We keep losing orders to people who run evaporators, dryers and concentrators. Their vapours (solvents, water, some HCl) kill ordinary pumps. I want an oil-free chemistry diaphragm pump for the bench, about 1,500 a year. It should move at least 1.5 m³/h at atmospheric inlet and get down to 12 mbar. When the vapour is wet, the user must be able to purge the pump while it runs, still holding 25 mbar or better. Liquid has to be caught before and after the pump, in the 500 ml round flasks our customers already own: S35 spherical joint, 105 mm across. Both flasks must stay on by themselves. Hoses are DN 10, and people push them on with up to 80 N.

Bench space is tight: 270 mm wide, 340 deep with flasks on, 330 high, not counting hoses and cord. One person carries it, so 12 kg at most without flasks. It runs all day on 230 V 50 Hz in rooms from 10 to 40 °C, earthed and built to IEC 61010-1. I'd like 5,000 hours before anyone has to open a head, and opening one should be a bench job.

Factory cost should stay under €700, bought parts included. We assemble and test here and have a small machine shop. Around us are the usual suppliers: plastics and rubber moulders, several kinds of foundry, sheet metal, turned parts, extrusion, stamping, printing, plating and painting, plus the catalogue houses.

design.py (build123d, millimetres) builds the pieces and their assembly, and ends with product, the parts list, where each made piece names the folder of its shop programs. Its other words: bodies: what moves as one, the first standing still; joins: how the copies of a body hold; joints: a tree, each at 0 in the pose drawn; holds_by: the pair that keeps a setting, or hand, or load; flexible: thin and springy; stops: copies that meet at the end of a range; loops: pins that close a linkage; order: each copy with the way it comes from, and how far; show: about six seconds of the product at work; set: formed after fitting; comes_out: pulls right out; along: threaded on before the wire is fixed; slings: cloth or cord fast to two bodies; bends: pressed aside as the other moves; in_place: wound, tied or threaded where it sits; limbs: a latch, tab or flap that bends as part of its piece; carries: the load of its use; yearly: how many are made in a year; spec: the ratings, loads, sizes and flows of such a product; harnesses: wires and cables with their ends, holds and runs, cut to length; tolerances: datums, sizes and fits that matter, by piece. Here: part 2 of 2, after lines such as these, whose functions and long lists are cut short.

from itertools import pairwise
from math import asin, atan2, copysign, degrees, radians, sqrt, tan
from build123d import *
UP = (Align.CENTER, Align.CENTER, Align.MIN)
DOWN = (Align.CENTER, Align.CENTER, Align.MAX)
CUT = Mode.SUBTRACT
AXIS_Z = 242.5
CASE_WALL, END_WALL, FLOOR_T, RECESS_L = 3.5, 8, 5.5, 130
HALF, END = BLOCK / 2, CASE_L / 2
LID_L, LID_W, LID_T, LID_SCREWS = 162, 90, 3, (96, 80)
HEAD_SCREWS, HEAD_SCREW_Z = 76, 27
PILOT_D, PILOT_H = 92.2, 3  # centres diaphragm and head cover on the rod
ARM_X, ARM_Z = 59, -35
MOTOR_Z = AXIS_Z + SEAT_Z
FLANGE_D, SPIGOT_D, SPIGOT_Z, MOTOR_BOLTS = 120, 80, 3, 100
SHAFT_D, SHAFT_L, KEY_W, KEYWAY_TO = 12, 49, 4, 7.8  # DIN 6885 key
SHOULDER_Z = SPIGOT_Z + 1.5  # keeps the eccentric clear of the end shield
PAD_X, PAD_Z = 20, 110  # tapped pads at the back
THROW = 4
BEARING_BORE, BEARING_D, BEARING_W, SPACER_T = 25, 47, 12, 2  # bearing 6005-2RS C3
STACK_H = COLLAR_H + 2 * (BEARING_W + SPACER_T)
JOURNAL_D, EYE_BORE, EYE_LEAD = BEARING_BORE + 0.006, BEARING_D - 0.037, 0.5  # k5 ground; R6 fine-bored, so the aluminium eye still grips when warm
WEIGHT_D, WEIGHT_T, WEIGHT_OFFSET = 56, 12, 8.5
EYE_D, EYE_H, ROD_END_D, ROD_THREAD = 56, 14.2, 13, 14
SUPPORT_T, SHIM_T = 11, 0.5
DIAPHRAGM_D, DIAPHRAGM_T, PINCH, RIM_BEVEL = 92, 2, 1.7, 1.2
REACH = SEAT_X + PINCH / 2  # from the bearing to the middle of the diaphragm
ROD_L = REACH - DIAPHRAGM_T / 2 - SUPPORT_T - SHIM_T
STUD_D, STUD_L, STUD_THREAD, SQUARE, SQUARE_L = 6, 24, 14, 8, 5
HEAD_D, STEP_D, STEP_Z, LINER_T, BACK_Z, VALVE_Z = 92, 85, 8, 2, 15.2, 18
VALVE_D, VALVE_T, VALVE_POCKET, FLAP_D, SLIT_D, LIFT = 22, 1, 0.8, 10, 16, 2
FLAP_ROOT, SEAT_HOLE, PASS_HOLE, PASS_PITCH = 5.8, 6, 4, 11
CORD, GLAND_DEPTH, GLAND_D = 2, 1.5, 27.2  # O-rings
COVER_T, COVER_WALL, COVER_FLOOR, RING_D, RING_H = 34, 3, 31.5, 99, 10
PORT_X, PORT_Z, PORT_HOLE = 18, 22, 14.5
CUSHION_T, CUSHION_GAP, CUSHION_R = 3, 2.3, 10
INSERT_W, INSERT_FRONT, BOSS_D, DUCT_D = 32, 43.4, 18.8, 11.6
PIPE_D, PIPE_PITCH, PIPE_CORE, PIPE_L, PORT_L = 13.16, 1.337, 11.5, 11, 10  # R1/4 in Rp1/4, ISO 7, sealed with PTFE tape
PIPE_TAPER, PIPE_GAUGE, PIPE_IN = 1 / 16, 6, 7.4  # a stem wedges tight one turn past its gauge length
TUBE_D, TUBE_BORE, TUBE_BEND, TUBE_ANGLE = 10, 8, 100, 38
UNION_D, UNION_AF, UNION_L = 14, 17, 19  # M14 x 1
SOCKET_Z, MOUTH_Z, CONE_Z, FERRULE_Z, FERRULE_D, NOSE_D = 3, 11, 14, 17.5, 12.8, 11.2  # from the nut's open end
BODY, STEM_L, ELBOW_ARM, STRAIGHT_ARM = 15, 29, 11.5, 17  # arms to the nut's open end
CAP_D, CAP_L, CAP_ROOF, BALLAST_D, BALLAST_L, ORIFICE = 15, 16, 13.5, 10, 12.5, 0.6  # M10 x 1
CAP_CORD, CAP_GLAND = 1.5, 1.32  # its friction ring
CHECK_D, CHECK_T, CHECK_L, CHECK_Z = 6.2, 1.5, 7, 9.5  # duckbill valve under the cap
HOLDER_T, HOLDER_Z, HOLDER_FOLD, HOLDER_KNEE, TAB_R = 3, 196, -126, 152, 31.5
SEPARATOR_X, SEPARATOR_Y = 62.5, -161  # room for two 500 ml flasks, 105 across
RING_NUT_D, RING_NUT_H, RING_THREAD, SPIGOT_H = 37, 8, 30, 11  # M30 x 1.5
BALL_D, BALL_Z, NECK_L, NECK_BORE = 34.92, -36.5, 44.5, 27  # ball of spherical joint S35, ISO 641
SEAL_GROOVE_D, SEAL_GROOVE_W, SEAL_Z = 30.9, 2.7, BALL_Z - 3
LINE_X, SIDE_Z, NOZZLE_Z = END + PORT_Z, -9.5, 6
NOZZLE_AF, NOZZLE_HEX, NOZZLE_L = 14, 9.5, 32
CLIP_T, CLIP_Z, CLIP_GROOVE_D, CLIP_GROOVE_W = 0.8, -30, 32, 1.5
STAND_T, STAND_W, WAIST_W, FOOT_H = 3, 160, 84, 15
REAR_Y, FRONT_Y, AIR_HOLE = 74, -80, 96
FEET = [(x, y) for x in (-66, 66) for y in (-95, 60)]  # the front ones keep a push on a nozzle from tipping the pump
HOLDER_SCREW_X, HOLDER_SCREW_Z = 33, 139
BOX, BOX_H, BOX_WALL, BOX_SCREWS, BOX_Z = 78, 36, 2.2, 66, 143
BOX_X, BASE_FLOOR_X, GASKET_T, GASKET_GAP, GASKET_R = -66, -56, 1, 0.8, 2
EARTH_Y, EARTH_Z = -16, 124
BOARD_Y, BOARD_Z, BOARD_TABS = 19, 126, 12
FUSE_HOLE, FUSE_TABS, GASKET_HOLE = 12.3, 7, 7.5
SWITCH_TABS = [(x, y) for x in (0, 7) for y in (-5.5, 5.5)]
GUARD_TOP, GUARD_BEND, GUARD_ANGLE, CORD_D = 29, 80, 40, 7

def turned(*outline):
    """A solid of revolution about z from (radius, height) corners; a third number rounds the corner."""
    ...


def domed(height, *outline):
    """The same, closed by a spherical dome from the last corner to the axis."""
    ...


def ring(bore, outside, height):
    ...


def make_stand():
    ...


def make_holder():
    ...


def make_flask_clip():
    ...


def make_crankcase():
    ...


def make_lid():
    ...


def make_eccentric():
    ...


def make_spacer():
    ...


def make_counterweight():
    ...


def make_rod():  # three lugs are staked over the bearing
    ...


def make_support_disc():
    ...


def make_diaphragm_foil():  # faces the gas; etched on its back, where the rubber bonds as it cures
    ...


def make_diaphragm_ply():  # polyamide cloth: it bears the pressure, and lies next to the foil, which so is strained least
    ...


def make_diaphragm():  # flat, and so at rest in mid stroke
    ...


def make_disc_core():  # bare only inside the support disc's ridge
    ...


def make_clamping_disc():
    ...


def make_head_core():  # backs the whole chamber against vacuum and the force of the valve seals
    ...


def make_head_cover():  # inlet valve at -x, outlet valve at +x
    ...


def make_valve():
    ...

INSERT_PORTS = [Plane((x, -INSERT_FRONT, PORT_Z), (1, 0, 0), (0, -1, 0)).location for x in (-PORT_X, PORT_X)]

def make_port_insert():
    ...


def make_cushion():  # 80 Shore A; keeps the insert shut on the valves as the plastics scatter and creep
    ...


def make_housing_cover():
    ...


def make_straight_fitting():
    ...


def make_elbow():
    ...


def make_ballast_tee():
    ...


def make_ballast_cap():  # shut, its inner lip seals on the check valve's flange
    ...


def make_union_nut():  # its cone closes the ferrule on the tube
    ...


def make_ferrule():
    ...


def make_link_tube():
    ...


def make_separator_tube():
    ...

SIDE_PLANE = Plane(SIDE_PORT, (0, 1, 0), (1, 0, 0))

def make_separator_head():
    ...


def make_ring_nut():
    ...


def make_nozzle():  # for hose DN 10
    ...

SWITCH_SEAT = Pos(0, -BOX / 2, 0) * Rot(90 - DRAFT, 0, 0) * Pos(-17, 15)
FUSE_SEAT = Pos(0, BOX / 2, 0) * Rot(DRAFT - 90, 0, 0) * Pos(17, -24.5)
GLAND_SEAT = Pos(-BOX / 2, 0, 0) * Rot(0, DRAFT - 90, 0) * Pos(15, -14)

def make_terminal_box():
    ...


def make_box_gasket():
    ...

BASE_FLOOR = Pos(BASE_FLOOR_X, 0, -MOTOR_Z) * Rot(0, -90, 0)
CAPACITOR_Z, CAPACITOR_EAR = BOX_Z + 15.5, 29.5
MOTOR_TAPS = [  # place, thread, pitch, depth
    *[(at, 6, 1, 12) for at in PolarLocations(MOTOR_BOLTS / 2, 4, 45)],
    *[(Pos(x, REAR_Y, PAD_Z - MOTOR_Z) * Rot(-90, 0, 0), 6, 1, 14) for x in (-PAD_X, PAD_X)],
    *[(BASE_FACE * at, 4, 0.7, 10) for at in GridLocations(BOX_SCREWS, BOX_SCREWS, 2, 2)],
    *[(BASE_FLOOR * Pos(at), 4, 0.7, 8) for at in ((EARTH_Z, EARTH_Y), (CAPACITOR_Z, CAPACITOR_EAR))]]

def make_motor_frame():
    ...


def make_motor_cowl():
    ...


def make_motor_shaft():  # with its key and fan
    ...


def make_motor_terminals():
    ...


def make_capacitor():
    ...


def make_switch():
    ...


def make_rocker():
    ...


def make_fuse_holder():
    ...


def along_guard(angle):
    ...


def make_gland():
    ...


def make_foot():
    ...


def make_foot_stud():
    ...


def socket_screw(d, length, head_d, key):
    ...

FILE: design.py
def make_lid_screw():
    with BuildPart() as screw:
        add(turned((0, 0), (3.36, 0), (1.5, -1.86), (1.5, -10), (0, -10)))
        with BuildSketch():
            RegularPolygon(1, 6, major_radius=False)
        extrude(amount=-1.3, mode=CUT)
    return screw.part


def pan_screw(length):
    with BuildPart() as screw:
        Cylinder(4, 3.1, align=UP)
        fillet(screw.edges().sort_by(Axis.Z)[-1], 1.7)
        Cylinder(2, length, align=DOWN)
        with Locations((0, 0, 3.1)), PolarLocations(0, 2, angular_range=180):
            Box(4.2, 0.9, 3.6, mode=CUT)
    return screw.part


def hex_nut(d, flats, height):
    with BuildPart() as nut:
        with BuildSketch():
            RegularPolygon(flats / 2, 6, major_radius=False)
            Circle(d / 2, mode=CUT)
        extrude(amount=height)
    return nut.part


def lock_washer(bore, outside, t):  # its teeth lock the screw, and bite through paint to earth the metal
    with BuildPart() as washer:
        add(ring(bore, outside, t))
        with PolarLocations(outside / 2, 8):
            Box(1.8, 1.4, 2 * t, mode=CUT)
    return washer.part


def make_dome_nut():
    with BuildPart() as nut:
        add(hex_nut(5, 8, 4))
        add(domed(10, (0, 6), (2.5, 6), (2.5, 4), (3.8, 4), (3.8, 6.2)))
    return nut.part


def make_check_valve():  # lets ballast air in and no vapour out; its lips are drawn shut
    with BuildPart() as valve:
        add(turned((1.2, CHECK_T), (CHECK_D / 2, CHECK_T), (CHECK_D / 2, 0), (2, 0), (2, -CHECK_L), (0, -CHECK_L), (0, 1 - CHECK_L), (1.2, -3)))
        with BuildSketch(Plane.XZ):
            Polygon((2.1, -2.5), (0.4, -CHECK_L), (2.1, -CHECK_L), align=None)
            mirror(about=Plane.YZ)
        extrude(amount=3, both=True, mode=CUT)
    return valve.part


def o_ring(bore, cord=CORD):
    with BuildPart() as seal:
        Torus((bore + cord) / 2, cord / 2)
    return seal.part


# ---------------------------------------------------------------- places; first stage at -x; both at mid stroke
SIDES = (-1, 1)
CASE, MOTOR = Pos(0, 0, AXIS_Z), Pos(0, 0, MOTOR_Z)
SHAFT = MOTOR * Rot(0, 0, 90)
CRANK = Pos(0, THROW, AXIS_Z)
BEARINGS = [CRANK * Pos(0, 0, z) for z in (-SPACER_T / 2 - BEARING_W, SPACER_T / 2)]
RODS = [CRANK * Rot(0, 90 - 90 * side, 0) * Rot(0, 0, -degrees(asin(THROW / REACH))) for side in SIDES]
DISCS = [rod * Rot(0, 90, 0) * Pos(0, 0, REACH) for rod in RODS]
COVERS = [CASE * Rot(0, 90 * side, 0) * Pos(0, 0, END) for side in SIDES]
HEADS = [cover * Pos(0, 0, -PILOT_H) for cover in COVERS]
VALVES = [head * Pos(x, 0, VALVE_Z) for head in HEADS for x in (-PORT_X, PORT_X)]
VALVE_SEAT = Pos(0, 0, -(VALVE_T + VALVE_POCKET) / 2)
LINK_L, LINK_Y = 2 * (LINE_X - ELBOW_ARM - SOCKET_Z), PIPE_IN - INSERT_FRONT - STEM_L
LINK_ELBOWS = [Plane((side * LINE_X, LINK_Y, AXIS_Z + PORT_X), (-side, 0, 0), (0, -1, 0)).location for side in SIDES]
STRAIGHTS = [Pos(side * LINE_X, PIPE_IN - INSERT_FRONT, AXIS_Z - PORT_X) * Rot(90, 0, 0) for side in SIDES]
CAP = LINK_ELBOWS[1] * Pos(0, 0, BODY / 2)
SEPARATORS = [Pos(side * SEPARATOR_X, SEPARATOR_Y, HOLDER_Z - HOLDER_T) * Rot(0, 0, 90 - 90 * side) for side in SIDES]
NOZZLES = [at * Pos(0, 0, NOZZLE_Z + PIPE_L - PIPE_IN) for at in SEPARATORS]
SIDE_ELBOWS = [at * SIDE_PLANE.location * Pos(0, 0, STEM_L - PIPE_IN) * Rot(0, 0, lean) for at, lean in zip(SEPARATORS, (180 - TUBE_ANGLE, TUBE_ANGLE))]
HEAD_UNIONS = [at * Pos(0, 0, STRAIGHT_ARM) for at in STRAIGHTS]
LINK_UNIONS, SEPARATOR_UNIONS = ([at * Rot(0, 90, 0) * Pos(0, 0, ELBOW_ARM) for at in elbows] for elbows in (LINK_ELBOWS, SIDE_ELBOWS))
UNIONS = LINK_UNIONS + HEAD_UNIONS + SEPARATOR_UNIONS
TERMINAL_BOX = Pos(BOX_X, 0, BOX_Z) * Rot(0, -90, 0)
SWITCH, GLAND, BOX_FLOOR = TERMINAL_BOX * SWITCH_SEAT, TERMINAL_BOX * GLAND_SEAT, MOTOR * BASE_FLOOR
FLASK_CLIPS = [at * Pos(0, 0, CLIP_Z + CLIP_T / 2) * Rot(0, 0, turn) for at, turn in zip(SEPARATORS, (128, 52))]
BACK_BOLTS = [Pos(x, REAR_Y + STAND_T, PAD_Z) * Rot(-90, 0, 0) for x in (-PAD_X, PAD_X)]
ARM_BOLTS = [CASE * Pos(x, -HALF - STAND_T, ARM_Z) * Rot(90, 0, 0) for x in (-ARM_X, ARM_X)]
FLANGE_BOLTS = [MOTOR * Pos(0, 0, FLOOR_T) * at for at in PolarLocations(MOTOR_BOLTS / 2, 4, 45)]
SHAFT_BOLT = SHAFT * Pos(0, 0, SHOULDER_Z + STACK_H + WEIGHT_T + 2)
FUSE = TERMINAL_BOX * FUSE_SEAT
HOLDER_BOLTS = [Pos(x, FRONT_Y, HOLDER_SCREW_Z) * Rot(90, 0, 0) for x in (-HOLDER_SCREW_X, HOLDER_SCREW_X)]


def copies(piece, places, shift=Pos()):
    return [place * shift * piece for place in places]


if __name__ == "__main__":
    assembly = Compound(children=[
        make_stand(),  # Stand-1
        *copies(make_foot(), Locations(FEET), Pos(0, 0, FOOT_H)),  # Foot
        *copies(make_foot_stud(), Locations(FEET), Pos(0, 0, FOOT_H)),  # Foot stud
        *copies(make_dome_nut(), Locations(FEET), Pos(0, 0, FOOT_H + STAND_T)),  # Dome nut
        make_holder(),  # Holder-1
        *copies(pan_screw(12), HOLDER_BOLTS, Pos(0, 0, HOLDER_T)),  # Holder screw
        *copies(hex_nut(4, 7, 5), HOLDER_BOLTS, Pos(0, 0, -STAND_T) * Rot(180, 0, 0)),  # Holder nut
        MOTOR * make_motor_frame(),  # Motor frame-1
        MOTOR * make_motor_cowl(),  # Motor cowl-1
        SHAFT * make_motor_shaft(),  # Motor shaft-1
        BOX_FLOOR * Pos(BOARD_Z, BOARD_Y) * make_motor_terminals(),  # Motor terminals-1
        CASE * make_crankcase(),  # Crankcase-1
        *copies(socket_screw(6, 16, 10, 5), FLANGE_BOLTS, Pos(0, 0, 0.7)),  # Motor screw
        *copies(lock_washer(6.4, 11, 0.7), BACK_BOLTS + FLANGE_BOLTS),  # Toothed washer
        *copies(lock_washer(5.3, 10, 0.6), [*ARM_BOLTS, SHAFT_BOLT]),  # Small toothed washer
        *copies(socket_screw(6, 16, 10, 5), BACK_BOLTS, Pos(0, 0, 0.7)),  # Back screw
        *copies(socket_screw(5, 10, 8.5, 4), ARM_BOLTS, Pos(0, 0, 0.6)),  # Arm screw
        CASE * Pos(0, 0, HALF - LID_T) * make_lid(),  # Lid-1
        *copies(make_lid_screw(), GridLocations(*LID_SCREWS, 2, 2), CASE * Pos(0, 0, HALF)),  # Lid screw
        SHAFT * Pos(0, 0, SHOULDER_Z) * make_eccentric(),  # Eccentric-1
        *copies(ring(BEARING_BORE, 32, BEARING_W), BEARINGS),  # Bearing inner ring
        *copies(ring(32.6, BEARING_D, BEARING_W), BEARINGS),  # Bearing outer ring
        *copies(make_spacer(), BEARINGS, Pos(0, 0, BEARING_W)),  # Spacer
        SHAFT * Pos(0, 0, SHOULDER_Z + STACK_H) * make_counterweight(),  # Counterweight-1
        SHAFT_BOLT * Pos(0, 0, -2) * ring(5.5, 18, 2),  # Shaft washer-1
        SHAFT_BOLT * Pos(0, 0, 0.6) * socket_screw(5, 12, 8.5, 4),  # Shaft screw-1
        *copies(make_rod(), RODS),  # Rod
        *copies(ring(STUD_D + 0.1, 12, SHIM_T), DISCS, Pos(0, 0, ROD_L - REACH)),  # Shim
        *copies(make_support_disc(), DISCS, Pos(0, 0, -DIAPHRAGM_T / 2)),  # Support disc
        *copies(make_diaphragm(), HEADS, Pos(0, 0, PINCH / 2)),  # Diaphragm
        *copies(make_diaphragm_ply(), HEADS, Pos(0, 0, PINCH / 2)),  # Diaphragm ply
        *copies(make_diaphragm_foil(), HEADS, Pos(0, 0, PINCH / 2)),  # Diaphragm foil
        *copies(make_disc_core(), DISCS, Pos(0, 0, DIAPHRAGM_T / 2)),  # Disc core
        *copies(make_clamping_disc(), DISCS, Pos(0, 0, DIAPHRAGM_T / 2)),  # Clamping disc
        *copies(make_head_core(), HEADS),  # Head core
        *copies(make_head_cover(), HEADS),  # Head cover
        *copies(make_valve(), VALVES, VALVE_SEAT),  # Valve
        *copies(o_ring(VALVE_D), VALVES, Pos(0, 0, -GLAND_DEPTH / 2)),  # Valve O-ring
        *copies(make_port_insert(), COVERS),  # Port insert
        *copies(make_cushion(), COVERS, Pos(0, 0, COVER_FLOOR - CUSHION_T)),  # Cushion
        *copies(make_housing_cover(), COVERS),  # Housing cover
        *copies(socket_screw(6, 35, 10, 5), [cover * at for cover in COVERS for at in GridLocations(HEAD_SCREWS, HEAD_SCREWS, 2, 2)], Pos(0, 0, HEAD_SCREW_Z)),  # Head screw
        *copies(make_straight_fitting(), STRAIGHTS),  # Straight fitting
        *copies(make_elbow(), [*SIDE_ELBOWS, LINK_ELBOWS[0]]),  # Elbow
        LINK_ELBOWS[1] * make_ballast_tee(),  # Ballast tee-1
        CAP * make_ballast_cap(),  # Ballast cap-1
        CAP * Pos(0, 0, 3.1) * o_ring(BALLAST_D - 1, CAP_CORD),  # Friction O-ring-1
        CAP * Pos(0, 0, CHECK_Z) * make_check_valve(),  # Check valve-1
        *copies(make_ferrule(), UNIONS),  # Ferrule
        *copies(make_union_nut(), UNIONS),  # Union nut
        UNIONS[0] * Pos(0, 0, SOCKET_Z) * make_link_tube(),  # Link tube-1
        *copies(make_separator_tube(), HEAD_UNIONS),  # Separator tube
        *copies(make_separator_head(), SEPARATORS),  # Separator head
        *copies(o_ring(SEAL_GROOVE_D - 0.2), SEPARATORS, Pos(0, 0, SEAL_Z - CORD / 2)),  # Flask O-ring
        *copies(make_ring_nut(), SEPARATORS, Pos(0, 0, HOLDER_T)),  # Ring nut
        *copies(make_nozzle(), NOZZLES),  # Nozzle
        *copies(make_flask_clip(), FLASK_CLIPS),  # Flask clip
        TERMINAL_BOX * Pos(0, 0, -(GASKET_T + GASKET_GAP) / 2) * make_box_gasket(),  # Box gasket-1
        TERMINAL_BOX * make_terminal_box(),  # Terminal box-1
        *copies(pan_screw(40), [TERMINAL_BOX * at for at in GridLocations(BOX_SCREWS, BOX_SCREWS, 2, 2)], Pos(0, 0, BOX_H - 3.2)),  # Box screw
        BOX_FLOOR * Pos(CAPACITOR_Z, 0) * make_capacitor(),  # Capacitor-1
        BOX_FLOOR * Pos(CAPACITOR_Z, CAPACITOR_EAR, 2.5) * pan_screw(8),  # Capacitor screw-1
        BOX_FLOOR * Pos(EARTH_Z, EARTH_Y) * lock_washer(4.3, 8, 0.5),  # Earth lock washer-1
        BOX_FLOOR * Pos(EARTH_Z, EARTH_Y, 1.3) * pan_screw(8),  # Earth screw-1
        SWITCH * make_switch(),  # Switch-1
        SWITCH * Rot(0, -10, 0) * make_rocker(),  # Rocker-1
        GLAND * make_gland(),  # Gland-1
        GLAND * Pos(0, 0, -BOX_WALL - 5) * hex_nut(16, 20, 5),  # Gland nut-1
        FUSE * make_fuse_holder(),  # Fuse holder-1
        FUSE * Pos(0, 0, -BOX_WALL - 3) * hex_nut(12, 14, 3),  # Fuse holder nut-1
    ])


def point(place, *at):
    return [round(v, 3) for v in (place * Pos(*at)).position]


def way(place, *along):
    return [round(v, 5) for v in (place * Pos(*(along or (0, 0, 1)))).position - place.position]


def every(name, count):
    return [f"{name}-{i + 1}" for i in range(count)]


def put(names, side, travel=30):
    return {"put": [names] if isinstance(names, str) else names, "from": side, "travel": travel}


def thread(male, d, pitch, start, end, place=Pos()):
    return {"male": male, "d": d, "pitch": pitch, "from": point(place, 0, 0, start), "to": point(place, 0, 0, end)}


ELBOW_THREADS = [thread(True, PIPE_D, PIPE_PITCH, -STEM_L, PIPE_L - STEM_L), thread(True, UNION_D, 1, ELBOW_ARM - 2, ELBOW_ARM + MOUTH_Z, Rot(0, 90, 0))]
THREADS = {
    "Straight fitting": [thread(True, PIPE_D, PIPE_PITCH, 0, PIPE_L), thread(True, UNION_D, 1, STRAIGHT_ARM - 1, STRAIGHT_ARM + MOUTH_Z)],
    "Elbow": ELBOW_THREADS,
    "Ballast tee": ELBOW_THREADS + [thread(True, BALLAST_D, 1, BODY / 2 + 4.2, BODY / 2 + BALLAST_L)],
    "Ballast cap": [thread(False, BALLAST_D, 1, 5, CAP_ROOF)],
    "Union nut": [thread(False, UNION_D, 1, 0, MOUTH_Z + 2)],
    "Nozzle": [thread(True, PIPE_D, PIPE_PITCH, -PIPE_L, 0)],
    "Ring nut": [thread(False, RING_THREAD, 1.5, 0, RING_NUT_H)],
    "Separator head": [thread(True, RING_THREAD, 1.5, 0.5, SPIGOT_H), thread(False, PIPE_D, PIPE_PITCH, NOZZLE_Z, NOZZLE_Z - PORT_L),
                       thread(False, PIPE_D, PIPE_PITCH, 0, -PORT_L, SIDE_PLANE.location)],
    "Port insert": [thread(False, PIPE_D, PIPE_PITCH, 0, -PORT_L, port) for port in INSERT_PORTS],
    "Disc core": [thread(True, STUD_D, 1, -STUD_L, STUD_THREAD - STUD_L)],
    "Rod": [thread(False, STUD_D, 1, ROD_L, ROD_L - ROD_THREAD, Rot(0, 90, 0))]}
GREY, IVORY, BLACK, WHITE = "#8d9496 paint", "#ece8d6 plastic", "#1c1c1f plastic", "#e6eef6 plastic"
MADE = {
    "Stand": ("mild steel S235", "#4f84b8 paint"), "Holder": ("stainless steel 304", "stainless steel"),
    "Flask clip": ("stainless spring steel 301", "stainless steel"), "Lid": ("aluminium 5052-H32", GREY),
    "Crankcase": ("aluminium A380", GREY), "Housing cover": ("aluminium A380", GREY),
    "Rod": ("aluminium A380", "aluminium"), "Support disc": ("aluminium A380", "aluminium"), "Head core": ("aluminium A380", "aluminium"),
    "Eccentric": ("steel C45", "blackened steel"), "Counterweight": ("free-cutting steel 11SMnPb30", "zinc steel"), "Spacer": ("stainless steel 304", "stainless steel"),
    "Diaphragm": ("rubber FKM", "black rubber"), "Diaphragm ply": ("fabric", "white fabric"), "Diaphragm foil": ("PTFE", WHITE), "Cushion": ("rubber EPDM", "black rubber"),
    "Valve": ("rubber FFKM", "black rubber"), "Disc core": ("stainless steel 304", "stainless steel"),
    "Clamping disc": ("ETFE", BLACK), "Head cover": ("ETFE", BLACK), "Port insert": ("ETFE", BLACK),  # carbon-filled grade
    "Straight fitting": ("PVDF", IVORY), "Elbow": ("PVDF", IVORY),
    "Ballast tee": ("PVDF", IVORY), "Ballast cap": ("PVDF", IVORY), "Ferrule": ("ETFE", IVORY), "Union nut": ("PP-GF30", BLACK),
    "Link tube": ("PTFE", WHITE), "Separator tube": ("PFA", WHITE),
    "Separator head": ("PP-GF30", BLACK), "Ring nut": ("PP-GF30", BLACK), "Nozzle": ("PP", "#e4e2e0 plastic"),
    "Terminal box": ("PA6-GF30 V0", "#8d9496 plastic"), "Box gasket": ("rubber EPDM", "black rubber")}
STANDARD = {
    "Dome nut": "DIN1587 M5", "Holder screw": "ISO7045 M4x12", "Motor screw": "ISO4762 M6x16",
    "Back screw": "ISO4762 M6x16", "Arm screw": "ISO4762 M5x10", "Lid screw": "ISO10642 M3x10", "Shaft screw": "ISO4762 M5x12",
    "Head screw": "ISO4762 M6x35", "Box screw": "ISO7045 M4x40", "Capacitor screw": "ISO7045 M4x8", "Earth screw": "ISO7045 M4x8"}
BEARING_UNIT = "ball bearing 6005-2RS C3, 25 x 47 x 12, sealed and greased for life"
MOTOR_UNIT = ("capacitor-run induction motor 63 B14, 230 V 180 W 1400 rpm, long shaft 12 x 49, with fan and thermal cut-out; "
              "main winding from twin tab U1, auxiliary from Z1, both to the common U2")  # shaft, box base and pads to order
SWITCH_UNIT = "lit rocker switch 24 x 24, cut-out 19.2 x 22, 2-pole, 6 A, 230 V"
GLAND_UNIT = "cable gland M16 x 1.5 with spiral guard, nylon"
FUSE_UNIT = "panel fuse holder 5 x 20, M12 x 1, with fuse T 4 A 250 V"
FOOT_UNIT = "rubber foot with stud 25 x 15, M5 x 8"
UNITS = {
    "Motor frame": (MOTOR_UNIT, "aluminium", GREY, 5000, [thread(False, d, pitch, 0, -depth, at) for at, d, pitch, depth in MOTOR_TAPS]),
    "Motor cowl": (MOTOR_UNIT, "mild steel", GREY, 200, []),
    "Motor shaft": (MOTOR_UNIT, "steel C45", "steel", 400, [thread(False, 5, 0.8, SHAFT_L, SHAFT_L - 13)]),
    "Motor terminals": (MOTOR_UNIT, "brass", "brass", 10, []),  # four tabs on an insulating board
    "Bearing inner ring": (BEARING_UNIT, "bearing steel 100Cr6", "steel", 28, []), "Bearing outer ring": (BEARING_UNIT, "bearing steel 100Cr6", "steel", 52, []),
    "Capacitor": ("motor run capacitor 6 uF 450 V, 50 x 37 x 25, leads", "abs", BLACK, 60, []),
    "Switch": (SWITCH_UNIT, "pa66", BLACK, 5, []), "Rocker": (SWITCH_UNIT, "pc", "#3f7a1c plastic", 2, []),
    "Gland": (GLAND_UNIT, "pa6", "#a4a7aa plastic", 16, [thread(True, 16, 1.5, 0, -8)]),
    "Gland nut": (GLAND_UNIT, "pa6", "#a4a7aa plastic", 1, [thread(False, 16, 1.5, 0, 5)]),
    "Foot": (FOOT_UNIT, "rubber", "black rubber", 7, []), "Foot stud": (FOOT_UNIT, "zinc steel", "zinc steel", 8, [thread(True, 5, 0.8, 0, 8)]),
    "Shim": ("shim ring 6 x 12 x 0.5, steel, DIN 988", "steel", "steel", 0.3, []),  # its thickness is chosen to set the top clearance
    "Shaft washer": ("large washer DIN 440 M5", "zinc steel", "zinc steel", 4, []),
    "Earth lock washer": ("toothed lock washer DIN 6797 A4.3", "spring steel", "zinc steel", 0.1, []),
    "Toothed washer": ("toothed lock washer DIN 6797 A6.4", "spring steel", "zinc steel", 0.3, []),
    "Small toothed washer": ("toothed lock washer DIN 6797 A5.3", "spring steel", "zinc steel", 0.2, []),
    "Holder nut": ("nylon-insert lock nut DIN 985 M4", "zinc steel", "zinc steel", 1, [thread(False, 4, 0.7, 0, 5)]),
    "Fuse holder": (FUSE_UNIT, "pa66", BLACK, 6, [thread(True, 12, 1, 0, -10)]), "Fuse holder nut": (FUSE_UNIT, "pa66", BLACK, 0.3, [thread(False, 12, 1, 0, 3)]),
    "Flask O-ring": ("O-ring 30 x 2 FFKM", "rubber FFKM", "black rubber", 0.6, []),
    "Valve O-ring": ("O-ring 22 x 2 FFKM", "rubber FFKM", "black rubber", 0.5, []),
    "Friction O-ring": ("O-ring 9 x 1.5 FKM", "rubber FKM", "black rubber", 0.1, []),
    "Check valve": ("duckbill check valve 6.2 x 8.5, FFKM", "rubber FFKM", "black rubber", 0.2, [])}
ABOVE, BELOW, LEFT, RIGHT, FRONT, BEHIND = [0, 0, 1], [0, 0, -1], [-1, 0, 0], [1, 0, 0], [0, -1, 0], [0, 1, 0]
STAGES = [(1, LEFT, RIGHT), (2, RIGHT, LEFT)]  # number, outward, inward
FLAPS, FLAP_ANGLE = (1, 2, 3, 4), 10


def head_steps(n, outward, inward):  # with that end upward; rubber and plastics are moulded round their inserts, not slid on
    return [{"group": f"plies {n}", "steps": [{"put": [f"Diaphragm ply-{n}"]}, put(f"Diaphragm-{n}", inward), put(f"Diaphragm foil-{n}", outward)]},
            {"group": f"diaphragm {n}", "steps": [{"put": [f"Disc core-{n}"]}, put(f"Clamping disc-{n}", way(DISCS[n - 1])),
                                                  *[put(name, way(DISCS[n - 1], 0, 0, -1)) for name in (f"@plies {n}", f"Support disc-{n}", f"Shim-{n}")]]},
            put(f"@diaphragm {n}", way(DISCS[n - 1]), 40),
            {"group": f"head {n}", "steps": [{"put": [f"Head core-{n}"]}, put(f"Head cover-{n}", inward)]}, put(f"@head {n}", outward),
            *[put([f"{name}-{2 * n - 1}", f"{name}-{2 * n}"], outward) for name in ("Valve O-ring", "Valve")],
            *[put(f"{name}-{n}", outward, 40) for name in ("Port insert", "Cushion", "Housing cover")], put(every("Head screw", 4 * n)[-4:], outward, 50)]


def separator_steps(n):  # nuts and ferrules go on the tube first, and the tube into both fittings before the separator is fixed
    unions = [put(f"{name}-{i}", way(UNIONS[i - 1], 0, 0, -1), 20) for i in (n + 2, n + 4) for name in ("Union nut", "Ferrule")]
    return [{"group": f"tube {n}", "steps": [{"put": [f"Separator tube-{n}"]}, *unions]},
            {"group": f"separator {n}", "steps": [{"put": [f"Separator head-{n}"]}, put(f"Flask O-ring-{n}", BELOW), put(f"Elbow-{n}", way(SIDE_ELBOWS[n - 1])),
                                                  put(f"@tube {n}", way(SEPARATOR_UNIONS[n - 1]))]},
            put(f"@separator {n}", FRONT)]


def quarter_turn(i):
    """Stage one draws while stage two discharges; then the gas passes from one to the other."""
    lifted = {2: (1, 4), 0: (2, 3)}.get(i % 4, ())
    return {"move": {"motor": 90 * i, **{f"flap {n}": FLAP_ANGLE * (n in lifted) for n in FLAPS}}, "seconds": 0.35, "steady": True}


def spade(copy, place, *at):
    return {"on": copy, "by": "spade 4.8", "at": point(place, *at), "out": way(place, 0, 0, copysign(1, at[2]))}


WIRE = "0.75 mm2"
MAINS = {
    "name": "Mains", "after": "Box gasket-1",
    "ends": {"supply": {"by": "open", "at": [-186, 220, CORD_D / 2], "out": FRONT},  # the cord runs on to a moulded earthed plug
             "jacket": {"by": "strip", "at": point(GLAND, 0, 0, -2), "along": way(GLAND, 0, 0, -1)},
             "live": spade("Fuse holder-1", FUSE, FUSE_TABS / 2, 0, -26), "neutral": spade("Switch-1", SWITCH, *SWITCH_TABS[1], -14),
             "earth": {"on": "Earth screw-1", "by": "ring M4", "at": point(BOX_FLOOR, EARTH_Z, EARTH_Y, 0.5), "out": BEHIND, "row": LEFT}},
    "holds": {"gland": {"by": "Gland-1", "at": point(GLAND, 0, 0, 18), "along": way(GLAND)}},
    "runs": [["supply", 345, [-165, 80, 4], [-140, 10, 9], point(GLAND * along_guard(GUARD_ANGLE)), point(GLAND * along_guard(GUARD_ANGLE / 2)), "gland", 20, "jacket"],
             ["jacket", 80, [-95, -12, 120], [-95, -16, 150], "live"], ["jacket", 46, [-89, 0, 116], "neutral"], ["jacket", 110, [-86, 20, 112], [-70, 20, 111], [-63, 3, 114], "earth"]],
    "cables": [{"kind": "3x0.75 rubber mains cable", "d": CORD_D, "from": "supply", "to": "jacket",
                "cores": [["L", "1", "1", "brown", 1.8], ["N", "2", "2", "blue", 1.8], ["PE", "3", "3", "green-yellow", 0]]}],
    "wires": [["L", "jacket.1", "live.1", f"{WIRE} brown", 1.8], ["N", "jacket.2", "neutral.1", f"{WIRE} blue", 1.8], ["PE", "jacket.3", "earth.1", f"{WIRE} green-yellow"]]}
FUSED_LIVE = {
    "name": "Fused live", "after": "Fuse holder nut-1",
    "ends": {"fuse": spade("Fuse holder-1", FUSE, -FUSE_TABS / 2, 0, -26), "switch": spade("Switch-1", SWITCH, *SWITCH_TABS[0], -14)},
    "runs": [["fuse", 52, [-88, -5, 143], [-79, -1, 131], "switch"]], "wires": [["LF", "fuse.1", "switch.1", f"{WIRE} brown", 1.8]]}
BOARD = [spade("Motor terminals-1", BOX_FLOOR * Pos(BOARD_Z, BOARD_Y), *at.position + (0, 0, 5)) for at in GridLocations(BOARD_TABS, BOARD_TABS, 2, 2)]
WINDINGS = {
    "name": "Motor", "after": "Box gasket-1",
    "ends": {"live": spade("Switch-1", SWITCH, *SWITCH_TABS[2], -14), "neutral": spade("Switch-1", SWITCH, *SWITCH_TABS[3], -14), "U1": BOARD[0], "U2": BOARD[1]},
    "runs": [["live", 60, [-92, 6, 134], "U1"], ["neutral", 72, [-94, 28, 135], "U2"]],
    "wires": [["L1", "live.1", "U1.1", f"{WIRE} brown", 1.8], ["N1", "neutral.1", "U2.1", f"{WIRE} blue", 1.8]]}
PHASE_SHIFT = {  # live, capacitor, auxiliary winding and neutral lie in series
    "name": "Capacitor", "after": "Capacitor screw-1",
    "ends": {"U1": BOARD[2], "Z1": BOARD[3],
             **{name: {"on": "Capacitor-1", "by": "lead", "at": point(BOX_FLOOR, CAPACITOR_Z - 10, y, 25), "out": LEFT} for name, y in (("C1", 8), ("C2", 20))}},
    "runs": [["C1", 34, "U1"], ["C2", 34, "Z1"]],
    "wires": [["L1", "C1.1", "U1.1", "0.5 mm2 black", 0.7], ["Z1", "C2.1", "Z1.1", "0.5 mm2 black", 0.7]]}

WETTED = [*[copy for name in ("Nozzle", "Separator head", "Flask O-ring", "Separator tube", "Straight fitting", "Port insert",
                              "Head cover", "Clamping disc", "Diaphragm foil") for copy in every(name, 2)],
          *every("Valve", 4), *every("Valve O-ring", 4), *every("Elbow", 3), *every("Ferrule", 6), "Ballast tee-1", "Check valve-1", "Link tube-1"]

product = {
    "name": "Chemistry diaphragm vacuum pump",
    "yearly": 1500,
    "pieces": {
        **{name: {"folder": name.lower().replace(" ", "_"), "material": material, "finish": finish, "threads": THREADS.get(name, []),
                  "flexible": name.endswith(("tube", "clip", "foil")), "set": name == "Rod"} for name, (material, finish) in MADE.items()},
        **{name: {"bought": size, "finish": "zinc steel"} for name, size in STANDARD.items()},
        **{name: dict(zip(("bought", "material", "finish", "grams", "threads"), unit)) for name, unit in UNITS.items()}},
    "bodies": {
        "frame": ["Stand-1"],
        "shaft": ["Motor shaft-1", "Eccentric-1", "Counterweight-1", "Shaft washer-1", "Small toothed washer-3", "Shaft screw-1",
                  *every("Spacer", 2), *every("Bearing inner ring", 2)],
        **{f"rod {n}": [f"{name}-{n}" for name in ("Rod", "Bearing outer ring", "Shim", "Support disc", "Disc core", "Clamping disc")] for n in (1, 2)},
        "rocker": ["Rocker-1"], "cap": ["Ballast cap-1"]},
    "joins": [
        *[[f"{a}-{n}", f"{b}-{n}", how] for n in (1, 2) for a, b, how in (
            ("Bearing outer ring", "Rod", "press"), ("Rod", "Bearing outer ring", "stake"),
            ("Diaphragm", "Diaphragm ply", "overmould"), ("Diaphragm", "Diaphragm foil", "overmould"),
            ("Clamping disc", "Disc core", "overmould"), ("Head cover", "Head core", "overmould"))],
        *[[inner, "Eccentric-1", "press"] for inner in every("Bearing inner ring", 2)],
        *[[ferrule, tube, "crimp"] for ferrule, tube in zip(every("Ferrule", 6), 2 * ["Link tube-1"] + 2 * every("Separator tube", 2))],
        ["Check valve-1", "Ballast tee-1", "press"],
        ["Switch-1", "Terminal box-1", "snap"], *[[f"Flask clip-{n}", f"Separator head-{n}", "snap"] for n in (1, 2)]],
    "joints": [
        {"name": "motor", "type": "hinge", "on": "frame", "moves": "shaft", "at": point(MOTOR), "axis": ABOVE},
        *[{"name": f"rod {n}", "type": "hinge", "on": "shaft", "moves": f"rod {n}", "at": point(CRANK), "axis": ABOVE} for n in (1, 2)],
        {"name": "switch", "type": "hinge", "on": "frame", "moves": "rocker", "at": point(SWITCH), "axis": way(SWITCH, 0, 1, 0), "range": [0, 20],
         "holds_by": ["Rocker-1", "Switch-1"]},
        {"name": "ballast", "type": "screw", "on": "frame", "moves": "cap", "at": point(CAP), "axis": FRONT, "pitch": 1, "range": [0, 2880],
         "comes_out": True, "holds_by": ["Friction O-ring-1", "Ballast cap-1"]}],  # fully open at one turn; the ring brakes the first three
    "stops": [{"joint": "ballast", "at": 0, "between": ["Ballast cap-1", "Ballast tee-1"]}],
    "loops": [{"between": ["frame", f"rod {n + 1}"], "type": "slot", "at": point(disc), "axis": ABOVE, "along": RIGHT} for n, disc in enumerate(DISCS)],
    "slings": [[f"{layer}-{n}", "frame", f"rod {n}"] for n in (1, 2) for layer in ("Diaphragm", "Diaphragm ply")],
    "bends": [[f"Diaphragm foil-{n}", f"{disc}-{n}"] for n in (1, 2) for disc in ("Clamping disc", "Disc core", "Support disc")],
    "limbs": [{"name": f"flap {n}", "of": f"Valve-{n}", "box": [[-FLAP_D / 2 - 0.3, -FLAP_D / 2 - 0.3, -1], [FLAP_ROOT, FLAP_D / 2 + 0.3, 2]],
               "at": point(at * VALVE_SEAT, FLAP_ROOT, 0, VALVE_T / 2), "axis": way(at, 0, (-1) ** n, 0), "range": [0, FLAP_ANGLE]} for n, at in zip(FLAPS, VALVES)],
    "carries": [{"on": [head], "newtons": 10} for head in every("Separator head", 2)],  # a hose and a full 500 ml flask
    "tolerances": {"Rod": {"features": [{"at": [0, 0, EYE_H / 2], "d": EYE_BORE, "size": "JS6", "ra": 0.8}]}},  # drawn at the middle of 47 R6
    "spec": {
        "volts": 230, "watts": 180, "rpm": 1400, "mbar": 9, "bar": 1, "range_c": [10, 40], "grams": 10000,
        "vacuum": WETTED, "wetted": WETTED, "meets": ["solvent vapour", "HCl", "water vapour"],
        "mates": [*[[f"Nozzle-{n}", "hose DN 10", point(at, 0, 0, NOZZLE_L), ABOVE] for n, at in enumerate(NOZZLES, 1)],
                  *[[f"Separator head-{n}", "spherical joint S35", point(at, 0, 0, BALL_Z), BELOW] for n, at in enumerate(SEPARATORS, 1)]],
        "flows": [{"of": "solvent vapour", "bar": 1, **{end: point(at, 0, 0, NOZZLE_L - 2) for end, at in zip(("in", "out"), NOZZLES)},
                   "open": {f"flap {n}": FLAP_ANGLE for n in FLAPS}, "shut": {f"flap {n}": 0 for n in FLAPS}}],
        "loads": [{"joint": "motor", "newton_metres": 2.8}, {"on": "Disc core-1", "newtons": 350, "way": LEFT},  # peaks, with 1 bar across each diaphragm
                  {"on": "Nozzle-2", "newtons": 100, "way": BELOW}]},  # a hand pushes a hose on
    "order": [
        {"put": ["Motor frame-1", "Motor cowl-1", "Motor shaft-1", "Motor terminals-1"]},
        put("Crankcase-1", ABOVE, 80), put(every("Toothed washer", 6)[2:], ABOVE, 90), put(every("Motor screw", 4), ABOVE, 90),
        *[{"group": f"rod {n}", "steps": [{"put": [f"Rod-{n}"]}, put([f"Bearing inner ring-{n}", f"Bearing outer ring-{n}"], side)]} for n, side in ((1, ABOVE), (2, BELOW))],
        {"group": "crank", "steps": [{"put": ["Eccentric-1"]}, *[put(name, ABOVE, 35) for name in ("@rod 1", "Spacer-1", "@rod 2", "Spacer-2")]]},
        *[put(name, ABOVE, 80) for name in ("@crank", "Counterweight-1", "Shaft washer-1", "Small toothed washer-3", "Shaft screw-1")],
        *[step for stage in STAGES for step in head_steps(*stage)],
        put("Lid-1", ABOVE), put(every("Lid screw", 4), ABOVE),  # these, the capacitor screw and the dome nuts take threadlocker
        put(["Capacitor-1", "Earth lock washer-1"], LEFT, 70), put("Capacitor screw-1", LEFT, 70), put("Box gasket-1", LEFT, 60),
        {"group": "box", "steps": [{"put": ["Terminal box-1"]}, put("Gland-1", way(GLAND)), {"put": ["Gland nut-1"], "path": [[0, 0, 12], [40, 0, 0]]},
                                   put(["Switch-1", "Rocker-1"], way(SWITCH)), put("Fuse holder-1", way(FUSE), 40),
                                   {"put": ["Fuse holder nut-1"], "path": [way(FUSE, 0, 0, -32), [40, 0, 0]]}]},
        put("Earth screw-1", LEFT, 70),  # over the cord's lug, while the box is slid back along the cord; the gland is tightened last
        put("@box", LEFT, 60), put(every("Box screw", 4), LEFT, 50),
        {"group": "stand", "steps": [{"put": ["Stand-1"]}, *[put([f"Foot-{n}", f"Foot stud-{n}"], BELOW) for n in (1, 2, 3, 4)], put(every("Dome nut", 4), ABOVE, 8)]},
        put("@stand", BELOW, 210), put(every("Small toothed washer", 2), FRONT), put(every("Arm screw", 2), FRONT),
        put(every("Toothed washer", 2), BEHIND), put(every("Back screw", 2), BEHIND),
        put([*every("Straight fitting", 2), "Elbow-3", "Ballast tee-1"], FRONT), put(["Friction O-ring-1", "Check valve-1"], FRONT), put("Ballast cap-1", FRONT),
        *[{"put": [f"{name}-{n}"], "path": [way(at, 0, 0, 20), [0, -60, 60]]} for n, at in enumerate(LINK_UNIONS, 1) for name in ("Ferrule", "Union nut")],
        {"put": ["Link tube-1"], "in_place": "threaded"},  # into the tee; the elbow's last quarter turn swings it onto the other end
        *separator_steps(1), *separator_steps(2),
        put("Holder-1", ABOVE, 90), put(every("Holder screw", 2), FRONT),
        *[{"put": [f"Holder nut-{n}"], "path": [[0, 8, 0], [25 * side, 0, 0]]} for n, side in enumerate(SIDES, 1)],
        put(every("Ring nut", 2), ABOVE), put(every("Nozzle", 2), ABOVE),
        *[put(f"Flask clip-{n}", way(at, 0, 1, 0), 40) for n, at in enumerate(FLASK_CLIPS, 1)]],
    "harnesses": [MAINS, FUSED_LIVE, WINDINGS, PHASE_SHIFT],
    "show": [{"move": {"switch": 20}, "seconds": 0.5}, *[quarter_turn(i) for i in range(1, 10)],
             {"move": {"motor": 2160, "ballast": 360}, "seconds": 2, "steady": True}, {"move": {"switch": 0, "ballast": 0}, "seconds": 1}],
}
